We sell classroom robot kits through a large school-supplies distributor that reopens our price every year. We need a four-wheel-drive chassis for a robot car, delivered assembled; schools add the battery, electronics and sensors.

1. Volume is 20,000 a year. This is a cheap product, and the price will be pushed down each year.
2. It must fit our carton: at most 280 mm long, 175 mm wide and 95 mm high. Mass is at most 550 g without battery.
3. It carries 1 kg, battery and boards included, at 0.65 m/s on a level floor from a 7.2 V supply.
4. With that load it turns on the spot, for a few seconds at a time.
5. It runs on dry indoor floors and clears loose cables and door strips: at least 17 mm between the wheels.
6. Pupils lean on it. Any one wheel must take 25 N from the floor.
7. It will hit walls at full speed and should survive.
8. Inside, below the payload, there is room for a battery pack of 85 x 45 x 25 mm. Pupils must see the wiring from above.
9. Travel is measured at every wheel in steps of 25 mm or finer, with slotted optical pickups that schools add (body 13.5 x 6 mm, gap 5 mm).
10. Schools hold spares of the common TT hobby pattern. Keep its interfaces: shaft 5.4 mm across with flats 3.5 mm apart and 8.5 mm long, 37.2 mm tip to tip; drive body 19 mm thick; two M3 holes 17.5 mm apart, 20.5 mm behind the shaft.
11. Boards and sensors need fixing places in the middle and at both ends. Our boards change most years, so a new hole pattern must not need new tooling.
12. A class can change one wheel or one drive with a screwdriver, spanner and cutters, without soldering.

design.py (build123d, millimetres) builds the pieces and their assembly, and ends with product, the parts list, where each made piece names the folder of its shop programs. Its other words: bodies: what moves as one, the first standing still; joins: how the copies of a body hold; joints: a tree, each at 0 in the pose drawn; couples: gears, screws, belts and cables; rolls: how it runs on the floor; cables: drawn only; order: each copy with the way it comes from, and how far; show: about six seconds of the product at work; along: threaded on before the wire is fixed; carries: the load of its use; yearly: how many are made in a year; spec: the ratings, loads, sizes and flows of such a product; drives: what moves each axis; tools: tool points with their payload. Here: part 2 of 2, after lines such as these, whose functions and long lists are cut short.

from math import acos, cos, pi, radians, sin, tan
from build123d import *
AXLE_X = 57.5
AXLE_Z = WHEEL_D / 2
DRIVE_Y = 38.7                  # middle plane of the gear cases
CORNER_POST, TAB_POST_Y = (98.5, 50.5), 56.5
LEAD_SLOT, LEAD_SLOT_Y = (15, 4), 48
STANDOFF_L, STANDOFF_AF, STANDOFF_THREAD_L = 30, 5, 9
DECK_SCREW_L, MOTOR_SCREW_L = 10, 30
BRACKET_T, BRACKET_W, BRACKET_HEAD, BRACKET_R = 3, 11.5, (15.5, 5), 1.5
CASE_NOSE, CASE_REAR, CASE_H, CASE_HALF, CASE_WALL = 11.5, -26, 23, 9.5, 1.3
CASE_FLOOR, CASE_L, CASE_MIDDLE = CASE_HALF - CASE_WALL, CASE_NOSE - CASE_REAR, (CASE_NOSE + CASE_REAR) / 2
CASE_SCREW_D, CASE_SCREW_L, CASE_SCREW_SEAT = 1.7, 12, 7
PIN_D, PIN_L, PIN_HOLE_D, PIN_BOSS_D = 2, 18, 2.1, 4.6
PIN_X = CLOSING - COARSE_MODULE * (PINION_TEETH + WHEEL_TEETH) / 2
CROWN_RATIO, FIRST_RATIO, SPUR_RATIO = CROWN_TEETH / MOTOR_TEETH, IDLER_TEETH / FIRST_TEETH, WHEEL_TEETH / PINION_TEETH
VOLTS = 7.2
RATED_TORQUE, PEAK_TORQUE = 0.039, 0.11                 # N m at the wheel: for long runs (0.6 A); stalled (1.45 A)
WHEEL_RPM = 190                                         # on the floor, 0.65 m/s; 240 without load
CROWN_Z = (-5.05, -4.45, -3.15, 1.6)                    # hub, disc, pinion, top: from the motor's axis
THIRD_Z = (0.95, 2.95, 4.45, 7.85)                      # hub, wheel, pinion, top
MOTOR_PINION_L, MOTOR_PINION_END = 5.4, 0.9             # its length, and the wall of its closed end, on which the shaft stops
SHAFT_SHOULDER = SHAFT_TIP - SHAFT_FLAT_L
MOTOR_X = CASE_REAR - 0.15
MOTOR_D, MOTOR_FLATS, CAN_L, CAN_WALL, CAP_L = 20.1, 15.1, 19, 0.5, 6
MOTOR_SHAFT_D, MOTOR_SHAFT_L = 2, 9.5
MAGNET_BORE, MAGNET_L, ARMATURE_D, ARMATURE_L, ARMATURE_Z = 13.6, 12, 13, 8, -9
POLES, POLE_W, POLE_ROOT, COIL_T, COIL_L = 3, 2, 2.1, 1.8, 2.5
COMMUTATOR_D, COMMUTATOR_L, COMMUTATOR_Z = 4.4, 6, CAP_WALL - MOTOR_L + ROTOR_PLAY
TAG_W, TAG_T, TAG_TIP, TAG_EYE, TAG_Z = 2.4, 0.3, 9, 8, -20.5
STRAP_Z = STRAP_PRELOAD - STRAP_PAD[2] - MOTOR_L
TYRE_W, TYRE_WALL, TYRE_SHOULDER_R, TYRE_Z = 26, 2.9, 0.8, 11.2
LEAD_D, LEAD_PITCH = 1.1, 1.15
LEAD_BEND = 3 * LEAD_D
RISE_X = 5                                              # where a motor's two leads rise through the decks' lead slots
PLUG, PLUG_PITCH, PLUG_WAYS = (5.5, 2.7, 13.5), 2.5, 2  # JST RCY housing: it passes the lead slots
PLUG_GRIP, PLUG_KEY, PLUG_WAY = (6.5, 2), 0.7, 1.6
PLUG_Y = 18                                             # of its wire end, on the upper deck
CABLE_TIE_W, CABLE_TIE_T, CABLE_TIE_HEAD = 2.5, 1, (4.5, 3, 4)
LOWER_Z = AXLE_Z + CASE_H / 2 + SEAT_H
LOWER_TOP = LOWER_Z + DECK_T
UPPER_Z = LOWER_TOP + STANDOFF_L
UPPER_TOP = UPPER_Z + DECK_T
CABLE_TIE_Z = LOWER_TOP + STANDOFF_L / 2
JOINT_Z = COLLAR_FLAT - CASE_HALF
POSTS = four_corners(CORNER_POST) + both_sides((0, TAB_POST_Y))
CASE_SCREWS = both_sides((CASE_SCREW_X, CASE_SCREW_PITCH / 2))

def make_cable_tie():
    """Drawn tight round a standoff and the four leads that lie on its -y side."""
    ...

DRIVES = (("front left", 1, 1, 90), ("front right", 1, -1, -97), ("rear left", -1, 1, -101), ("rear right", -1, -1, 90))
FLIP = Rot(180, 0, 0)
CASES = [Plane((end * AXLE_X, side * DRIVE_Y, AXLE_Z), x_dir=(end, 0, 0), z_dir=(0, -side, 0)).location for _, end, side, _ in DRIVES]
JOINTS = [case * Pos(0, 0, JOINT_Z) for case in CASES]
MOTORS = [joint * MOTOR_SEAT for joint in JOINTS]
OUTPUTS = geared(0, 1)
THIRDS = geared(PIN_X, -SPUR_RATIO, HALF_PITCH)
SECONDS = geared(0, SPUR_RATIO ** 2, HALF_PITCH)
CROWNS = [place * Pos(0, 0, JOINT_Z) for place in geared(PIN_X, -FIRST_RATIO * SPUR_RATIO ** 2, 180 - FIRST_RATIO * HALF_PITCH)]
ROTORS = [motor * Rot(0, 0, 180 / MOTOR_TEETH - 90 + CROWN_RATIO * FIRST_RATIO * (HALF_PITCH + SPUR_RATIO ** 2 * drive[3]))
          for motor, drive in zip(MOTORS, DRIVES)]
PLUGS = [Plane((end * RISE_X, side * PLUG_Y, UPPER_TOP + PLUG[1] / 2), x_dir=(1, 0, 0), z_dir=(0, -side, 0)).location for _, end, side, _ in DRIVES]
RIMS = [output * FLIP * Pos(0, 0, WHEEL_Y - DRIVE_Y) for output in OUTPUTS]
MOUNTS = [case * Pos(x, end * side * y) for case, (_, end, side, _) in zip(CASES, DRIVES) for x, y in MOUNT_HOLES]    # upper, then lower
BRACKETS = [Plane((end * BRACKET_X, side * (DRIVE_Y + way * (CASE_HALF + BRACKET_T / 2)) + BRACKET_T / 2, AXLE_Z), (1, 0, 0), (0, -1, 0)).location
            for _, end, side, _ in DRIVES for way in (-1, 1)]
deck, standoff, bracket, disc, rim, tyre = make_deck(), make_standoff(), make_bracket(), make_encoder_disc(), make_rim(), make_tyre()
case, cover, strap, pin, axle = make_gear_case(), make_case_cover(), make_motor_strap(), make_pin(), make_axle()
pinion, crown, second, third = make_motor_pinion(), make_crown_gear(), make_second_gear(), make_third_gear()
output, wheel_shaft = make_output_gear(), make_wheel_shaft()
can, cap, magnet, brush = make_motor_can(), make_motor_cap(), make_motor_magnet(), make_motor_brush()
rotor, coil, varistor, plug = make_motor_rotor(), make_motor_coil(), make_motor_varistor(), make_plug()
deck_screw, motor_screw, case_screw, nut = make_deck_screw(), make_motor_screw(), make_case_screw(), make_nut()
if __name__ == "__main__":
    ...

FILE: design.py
    cable_tie = make_cable_tie()
    assembly = Compound(children=[
        Pos(0, 0, LOWER_Z) * deck,  # Deck-1
        Pos(0, 0, UPPER_Z) * deck,  # Deck-2
        *[Pos(x, y, LOWER_TOP) * standoff for x, y in POSTS],  # Standoff
        *[Pos(x, y, LOWER_Z) * FLIP * deck_screw for x, y in POSTS],  # Deck screw
        *[Pos(x, y, UPPER_TOP) * deck_screw for x, y in POSTS],  # Deck screw
        *[place * bracket for place in BRACKETS],  # Motor bracket
        *[place * FLIP * Pos(0, 0, CASE_HALF + BRACKET_T) * motor_screw for place in MOUNTS],  # Motor screw
        *[place * Pos(0, 0, CASE_HALF + BRACKET_T) * Rot(0, 0, 90) * nut for place in MOUNTS],  # Nut
        *[place * FLIP * case for place in JOINTS],  # Gear case
        *[place * cover for place in JOINTS],  # Case cover
        *[place * Pos(x, y, CASE_SCREW_SEAT) * case_screw for place in JOINTS for x, y in CASE_SCREWS],  # Case screw
        *[place * Pos(PIN_X, 0, -CASE_FLOOR) * pin for place in CASES],  # Gear pin
        *[place * can for place in MOTORS],  # Motor can
        *[place * cap for place in MOTORS],  # Motor cap
        *[place * Pos(0, 0, ARMATURE_Z) * Rot(0, turn, 0) * magnet for place in MOTORS for turn in (0, 180)],  # Motor magnet
        *[place * Pos(0, 0, TAG_Z) * Rot(0, turn, 0) * brush for place in MOTORS for turn in (0, 180)],  # Motor brush
        *[place * rotor for place in ROTORS],  # Motor rotor
        *[place * Pos(0, 0, ARMATURE_Z) * Rot(0, 0, 360 / POLES * k) * coil for place in ROTORS for k in range(POLES)],  # Motor coil
        *[place * Pos(0, 0, COMMUTATOR_Z + COMMUTATOR_L) * varistor for place in ROTORS],  # Motor varistor
        *[place * Pos(0, 0, STRAP_Z) * strap for place in MOTORS],  # Motor strap
        *[place * Pos(0, 0, MOTOR_SHAFT_L + MOTOR_PINION_END - MOTOR_PINION_L) * pinion for place in ROTORS],  # Motor pinion
        *[place * crown for place in CROWNS],  # Crown gear
        *[place * second for place in SECONDS],  # Second gear
        *[place * third for place in THIRDS],  # Third gear
        *[place * output for place in OUTPUTS],  # Output gear
        *[place * axle for place in OUTPUTS],  # Axle
        *[place * FLIP * wheel_shaft for place in OUTPUTS],  # Wheel shaft
        *[place * Pos(0, 0, SHAFT_SHOULDER) * disc for place in OUTPUTS],  # Encoder disc
        *[place * rim for place in RIMS],  # Rim
        *[place * Pos(0, 0, TYRE_Z) * tyre for place in RIMS],  # Tyre
        *[place * plug for place in PLUGS],  # Motor plug
        *[Rot(0, 0, turn) * Pos(0, TAB_POST_Y, CABLE_TIE_Z) * cable_tie for turn in (0, 180)],  # Cable tie
    ])


# ------------------------------------------------------------------ product
def made(folder, material, finish, **more):
    return {"folder": folder, "material": material, "finish": finish, **more}


def motor_part(material, finish, grams):
    return {"bought": f"brushed DC motor, size 130, knurled shaft, {VOLTS} V 1.45 A stall, 11500 rpm", "material": material, "finish": finish, "grams": grams}


def point(place, *at):
    return [round(v, 3) for v in (place * Pos(*at)).position]


def copies(name, k, each):
    """The copies of a piece that belong to drive k (1 to 4)."""
    return [f"{name}-{(k - 1) * each + i + 1}" for i in range(each)]


def put(what, way, travel):
    return {"put": [what] if isinstance(what, str) else what, "from": way, "travel": travel}


UP, DOWN = [0, 0, 1], [0, 0, -1]
bodies, joints, couples, joins, drives, cables, order = {"chassis": ["Deck-1"]}, [], [], [], [], [], []
mounting, wheels_on = [], []
for k, (name, end, side, _) in enumerate(DRIVES, 1):
    place, inward, outward, rearward = CASES[k - 1], [0, -side, 0], [0, side, 0], [-end, 0, 0]
    wheel, third_gear, second_gear, crown_gear, motor = (f"{name} {part}" for part in ("wheel", "third gear", "second gear", "crown gear", "rotor"))
    bodies[wheel] = [f"{piece}-{k}" for piece in ("Output gear", "Axle", "Wheel shaft", "Encoder disc", "Rim", "Tyre")]
    bodies[third_gear], bodies[second_gear], bodies[crown_gear] = [f"Third gear-{k}"], [f"Second gear-{k}"], [f"Crown gear-{k}"]
    bodies[motor] = [f"Motor rotor-{k}", f"Motor pinion-{k}", f"Motor varistor-{k}", *copies("Motor coil", k, POLES)]
    for body, at, axis in ((wheel, (0, 0, 0), [0, 1, 0]), (third_gear, (PIN_X, 0, THIRD_Z[2]), [0, 1, 0]), (second_gear, (0, 0, 0), [0, 1, 0]),
                           (crown_gear, (PIN_X, 0, JOINT_Z + CROWN_Z[2]), [0, 1, 0]), (motor, (MOTOR_X, 0, JOINT_Z), [-end * side, 0, 0])):
        joints.append({"name": body, "type": "hinge", "on": "chassis", "moves": body, "at": point(place, *at), "axis": axis})
    couples += [{"follows": third_gear, "drive": wheel, "ratio": -SPUR_RATIO, "between": [f"Third gear-{k}", f"Output gear-{k}"]},
                {"follows": second_gear, "drive": third_gear, "ratio": -SPUR_RATIO, "between": [f"Second gear-{k}", f"Third gear-{k}"]},
                {"follows": crown_gear, "drive": second_gear, "ratio": -FIRST_RATIO, "between": [f"Crown gear-{k}", f"Second gear-{k}"]},
                {"follows": motor, "drive": crown_gear, "ratio": -CROWN_RATIO, "between": [f"Motor pinion-{k}", f"Crown gear-{k}"]}]
    joins += [[f"{a}-{k}", f"{b}-{k}", how] for a, b, how in (
        ("Axle", "Wheel shaft", "press"), ("Axle", "Output gear", "press"),
        ("Motor pinion", "Motor rotor", "press"), ("Encoder disc", "Output gear", "press"), ("Rim", "Wheel shaft", "press"),
        ("Tyre", "Rim", "press"), ("Motor strap", "Gear case", "snap"), ("Motor strap", "Case cover", "snap"))]
    # with the full payload, running straight takes about 0.01 N m a wheel, and the few seconds of a turn on the spot 0.06 to 0.09
    drives.append({"joint": wheel, "by": [f"Motor can-{k}", f"Motor rotor-{k}"], "rated": RATED_TORQUE, "peak": PEAK_TORQUE, "speed": WHEEL_RPM * 6, "brake": False})
    # teeth and journals are greased before the cover goes on, and the leads are soldered on before the drive is hung
    order += [
        {"group": f"{name} motor", "steps": [
            {"put": [f"Motor can-{k}", f"Motor cap-{k}", f"Motor rotor-{k}", f"Motor varistor-{k}",
                     *copies("Motor magnet", k, 2), *copies("Motor brush", k, 2), *copies("Motor coil", k, POLES)]},
            put(f"Motor pinion-{k}", [end, 0, 0], 10)]},
        {"group": f"{name} drive", "steps": [
            {"put": [f"Gear case-{k}"]},
            *[put(f"{piece}-{k}", inward, 30) for piece in ("Gear pin", "Wheel shaft", "Axle", "Crown gear", "Second gear", "Third gear", "Output gear", "Case cover")],
            put(copies("Case screw", k, 2), inward, 20),
            put(f"@{name} motor", rearward, 30),
            put(f"Motor strap-{k}", rearward, 30),
            put(f"Encoder disc-{k}", inward, 10)]},
        {"group": f"{name} road wheel", "steps": [{"put": [f"Rim-{k}"]}, put(f"Tyre-{k}", outward, 30)]}]
    # the nut by the deck goes on first, held by its upright flats in an open spanner; a drop of plastic-safe locker secures both
    mounting.append(put(f"@{name} drive", DOWN, 40))
    for long_screw, its_nut in zip(copies("Motor screw", k, 2), copies("Nut", k, 2)):
        mounting += [put(long_screw, outward, 35), put(its_nut, inward, 8)]
    wheels_on.append(put(f"@{name} road wheel", outward, 30))

# The drives are hung upside down: the brackets stand on their heads in a nest, the lower deck lies on their shoulders, and each drive
# lies on the deck between its two stems. Weight holds them and closes the joint, while one hand holds a nut and one drives the screw.
posts, tab_posts = range(1, len(POSTS) + 1), (len(POSTS) - 1, len(POSTS))
plugs = [f"Motor plug-{k + 1}" for k in range(len(PLUGS))]
order += [{"put": [f"Motor bracket-{i + 1}" for i in range(len(BRACKETS))]}, put("Deck-1", DOWN, 35), *mounting,
          put([f"Standoff-{i}" for i in posts], UP, 15), put([f"Deck screw-{i}" for i in posts], DOWN, 15),
          put("Deck-2", UP, 15), put([f"Deck screw-{i + len(POSTS)}" for i in posts], UP, 15),
          # the plugs go up through the lead slots of both decks nose first, and are then laid down
          put(plugs, UP, 10),
          *[{"put": [f"Cable tie-{k}"], "in_place": "tied"} for k in (1, 2)], *wheels_on]
joins += [[f"Cable tie-{k}", f"Standoff-{post}", "tie"] for k, post in enumerate(tab_posts, 1)]
joins += [[copy, "Deck-2", "rests"] for copy in plugs]

# Supply: the chassis has no battery or boards, and its cables end at the four plugs on the upper deck. The buyer's 7.2 V pack
# (six NiMH cells; 1 A running, 5.8 A with all motors stalled) feeds two dual H-bridges (2 A a channel) through a fuse and a switch,
# which is the stop. Each motor needs a resettable fuse, still to be sized by test: it must pass a turn (about 1 A) yet cut a stall.
# Each motor has a red and a black AWG 26 lead (0.25 A running, 1.45 A stalled), hooked through its tags and soldered. They rise
# through the lead slots, are tied to the middle standoff, which takes any pull, and end in a keyed wire-to-wire plug (3 A a contact)
# for the driver's pigtail. No brakes; the buyer's pickups read the encoder discs.
# The rear motors face the other way, so red is on the upper tag in front and on the lower tag at the rear, and in the same way of
# every plug: plus on red rolls all four wheels the same way, and the two motors of a side may be wired in parallel.
tag_x, tag_y = AXLE_X + MOTOR_X + TAG_Z, DRIVE_Y - JOINT_Z + MOTOR_FLATS / 2 + TAG_T + LEAD_D / 2
tied_y, lying_z = TAB_POST_Y - (STANDOFF_AF + LEAD_D) / 2, UPPER_TOP + PLUG[1] / 2
for name, end, side, _ in DRIVES:
    for high, colour in ((end, "red plastic"), (-end, "black plastic")):
        tag_z, rise_x, tied_x, way_x = AXLE_Z + high * TAG_EYE, RISE_X + high * LEAD_PITCH / 2, (1 + high / 2) * LEAD_PITCH, RISE_X + high * PLUG_PITCH / 2
        along, inward = [-end, 0, 0], [0, -side, 0]
        route = [(tag_x, tag_y, tag_z, along), (rise_x + LEAD_BEND, tag_y, tag_z, along), (rise_x, tag_y, tag_z + LEAD_BEND, UP),
                 (rise_x, LEAD_SLOT_Y, LOWER_TOP, UP), (tied_x, tied_y, CABLE_TIE_Z - CABLE_TIE_W, UP), (tied_x, tied_y, CABLE_TIE_Z + CABLE_TIE_W, UP),
                 (rise_x, LEAD_SLOT_Y, UPPER_Z, UP), (rise_x, LEAD_SLOT_Y, lying_z - LEAD_BEND, UP), (rise_x, LEAD_SLOT_Y - LEAD_BEND, lying_z, inward),
                 (way_x, PLUG_Y, lying_z, inward), (way_x, PLUG_Y - PLUG_GRIP[1], lying_z, inward)]
        cables.append({"d": LEAD_D, "finish": colour, "through": [["chassis", [end * x, side * y, z], way] for x, y, z, way in route]})

road_wheels = [f"{name} wheel" for name, *_ in DRIVES]
product = {
    "name": "Four-wheel-drive robot car chassis",
    "yearly": 20000,
    "pieces": {
        "Deck": made("deck", "PETG", "clear"),
        "Standoff": made("standoff", "brass C360", "brass"),
        "Motor bracket": made("motor_bracket", "PETG", "black plastic"),
        "Encoder disc": made("encoder_disc", "ABS", "black plastic"),
        "Rim": made("rim", "ABS", "#e6c214 plastic"),
        "Tyre": made("tyre", "rubber NR", "black rubber"),
        "Gear case": made("gear_case", "ABS", "#ecd040 plastic"),
        "Case cover": made("case_cover", "ABS", "#ecd040 plastic"),
        "Motor strap": made("motor_strap", "PP", "clear", flexible=True),
        "Motor pinion": made("motor_pinion", "acetal (POM)", "white plastic"),
        "Crown gear": made("crown_gear", "PA6", "#efe8d8 plastic"),
        "Second gear": made("second_gear", "acetal (POM)", "white plastic"),
        "Third gear": made("third_gear", "acetal (POM)", "white plastic"),
        "Output gear": made("output_gear", "acetal (POM)", "white plastic"),
        "Wheel shaft": made("wheel_shaft", "acetal (POM)", "white plastic"),
        "Axle": made("axle", "cold-heading steel C10C", "steel"),
        "Gear pin": {"bought": f"ISO2338 {PIN_D}x{PIN_L}"},
        "Deck screw": {"bought": f"ISO7045 M3x{DECK_SCREW_L}", "finish": "zinc steel"},
        "Motor screw": {"bought": f"ISO7045 M3x{MOTOR_SCREW_L}", "finish": "zinc steel"},
        "Nut": {"bought": "ISO4032 M3", "finish": "zinc steel"},
        "Case screw": {"bought": f"TAPPING {CASE_SCREW_D}x{CASE_SCREW_L}", "finish": "zinc steel"},
        "Motor can": motor_part("steel", "zinc steel", 4.6),
        "Motor cap": motor_part("PA6", "#1f5fa8 plastic", 0.8),
        "Motor magnet": motor_part("ferrite", "dark grey paint", 1.9),
        "Motor brush": motor_part("copper", "copper", 0.1),
        "Motor rotor": motor_part("steel", "steel", 5),
        "Motor coil": motor_part("copper", "copper", 0.7),
        "Motor varistor": motor_part("ceramic", "dark grey paint", 0.1),
        "Motor plug": {"bought": "keyed plug JST RCY SYP-02T with crimp contacts, 3 A", "material": "PA6", "finish": "white plastic", "grams": 0.25},
        "Cable tie": {"bought": f"cable tie {CABLE_TIE_W} x 60, trimmed", "material": "PA6", "finish": "white plastic", "grams": 0.1},
    },
    "bodies": bodies,
    "joins": joins,
    "joints": joints,
    "couples": couples,
    "drives": drives,
    "cables": cables,
    "order": order,
    "rolls": {"along": [1, 0, 0], "wheels": [[wheel, f"Tyre-{k}"] for k, wheel in enumerate(road_wheels, 1)]},
    "tools": [{"on": "Deck-2", "at": [0, 0, UPPER_TOP], "payload_kg": 1}],
    "carries": [{"on": ["Deck-2"], "newtons": 10}],
    "show": [{"move": {"roll": 300}, "seconds": 2}, {"move": {"roll": -120}, "seconds": 2.5}, {"move": {"roll": 0}, "seconds": 1.5}],
    # 504 g is an estimate from the pieces, without battery; one wheel is rated for 2.5 kg
    "spec": {"size": [255, 155, None], "grams": 504, "volts": VOLTS,
             "loads": [*[{"joint": wheel, "newton_metres": PEAK_TORQUE} for wheel in road_wheels], {"on": "Tyre-1", "newtons": 25, "way": UP}]},
}
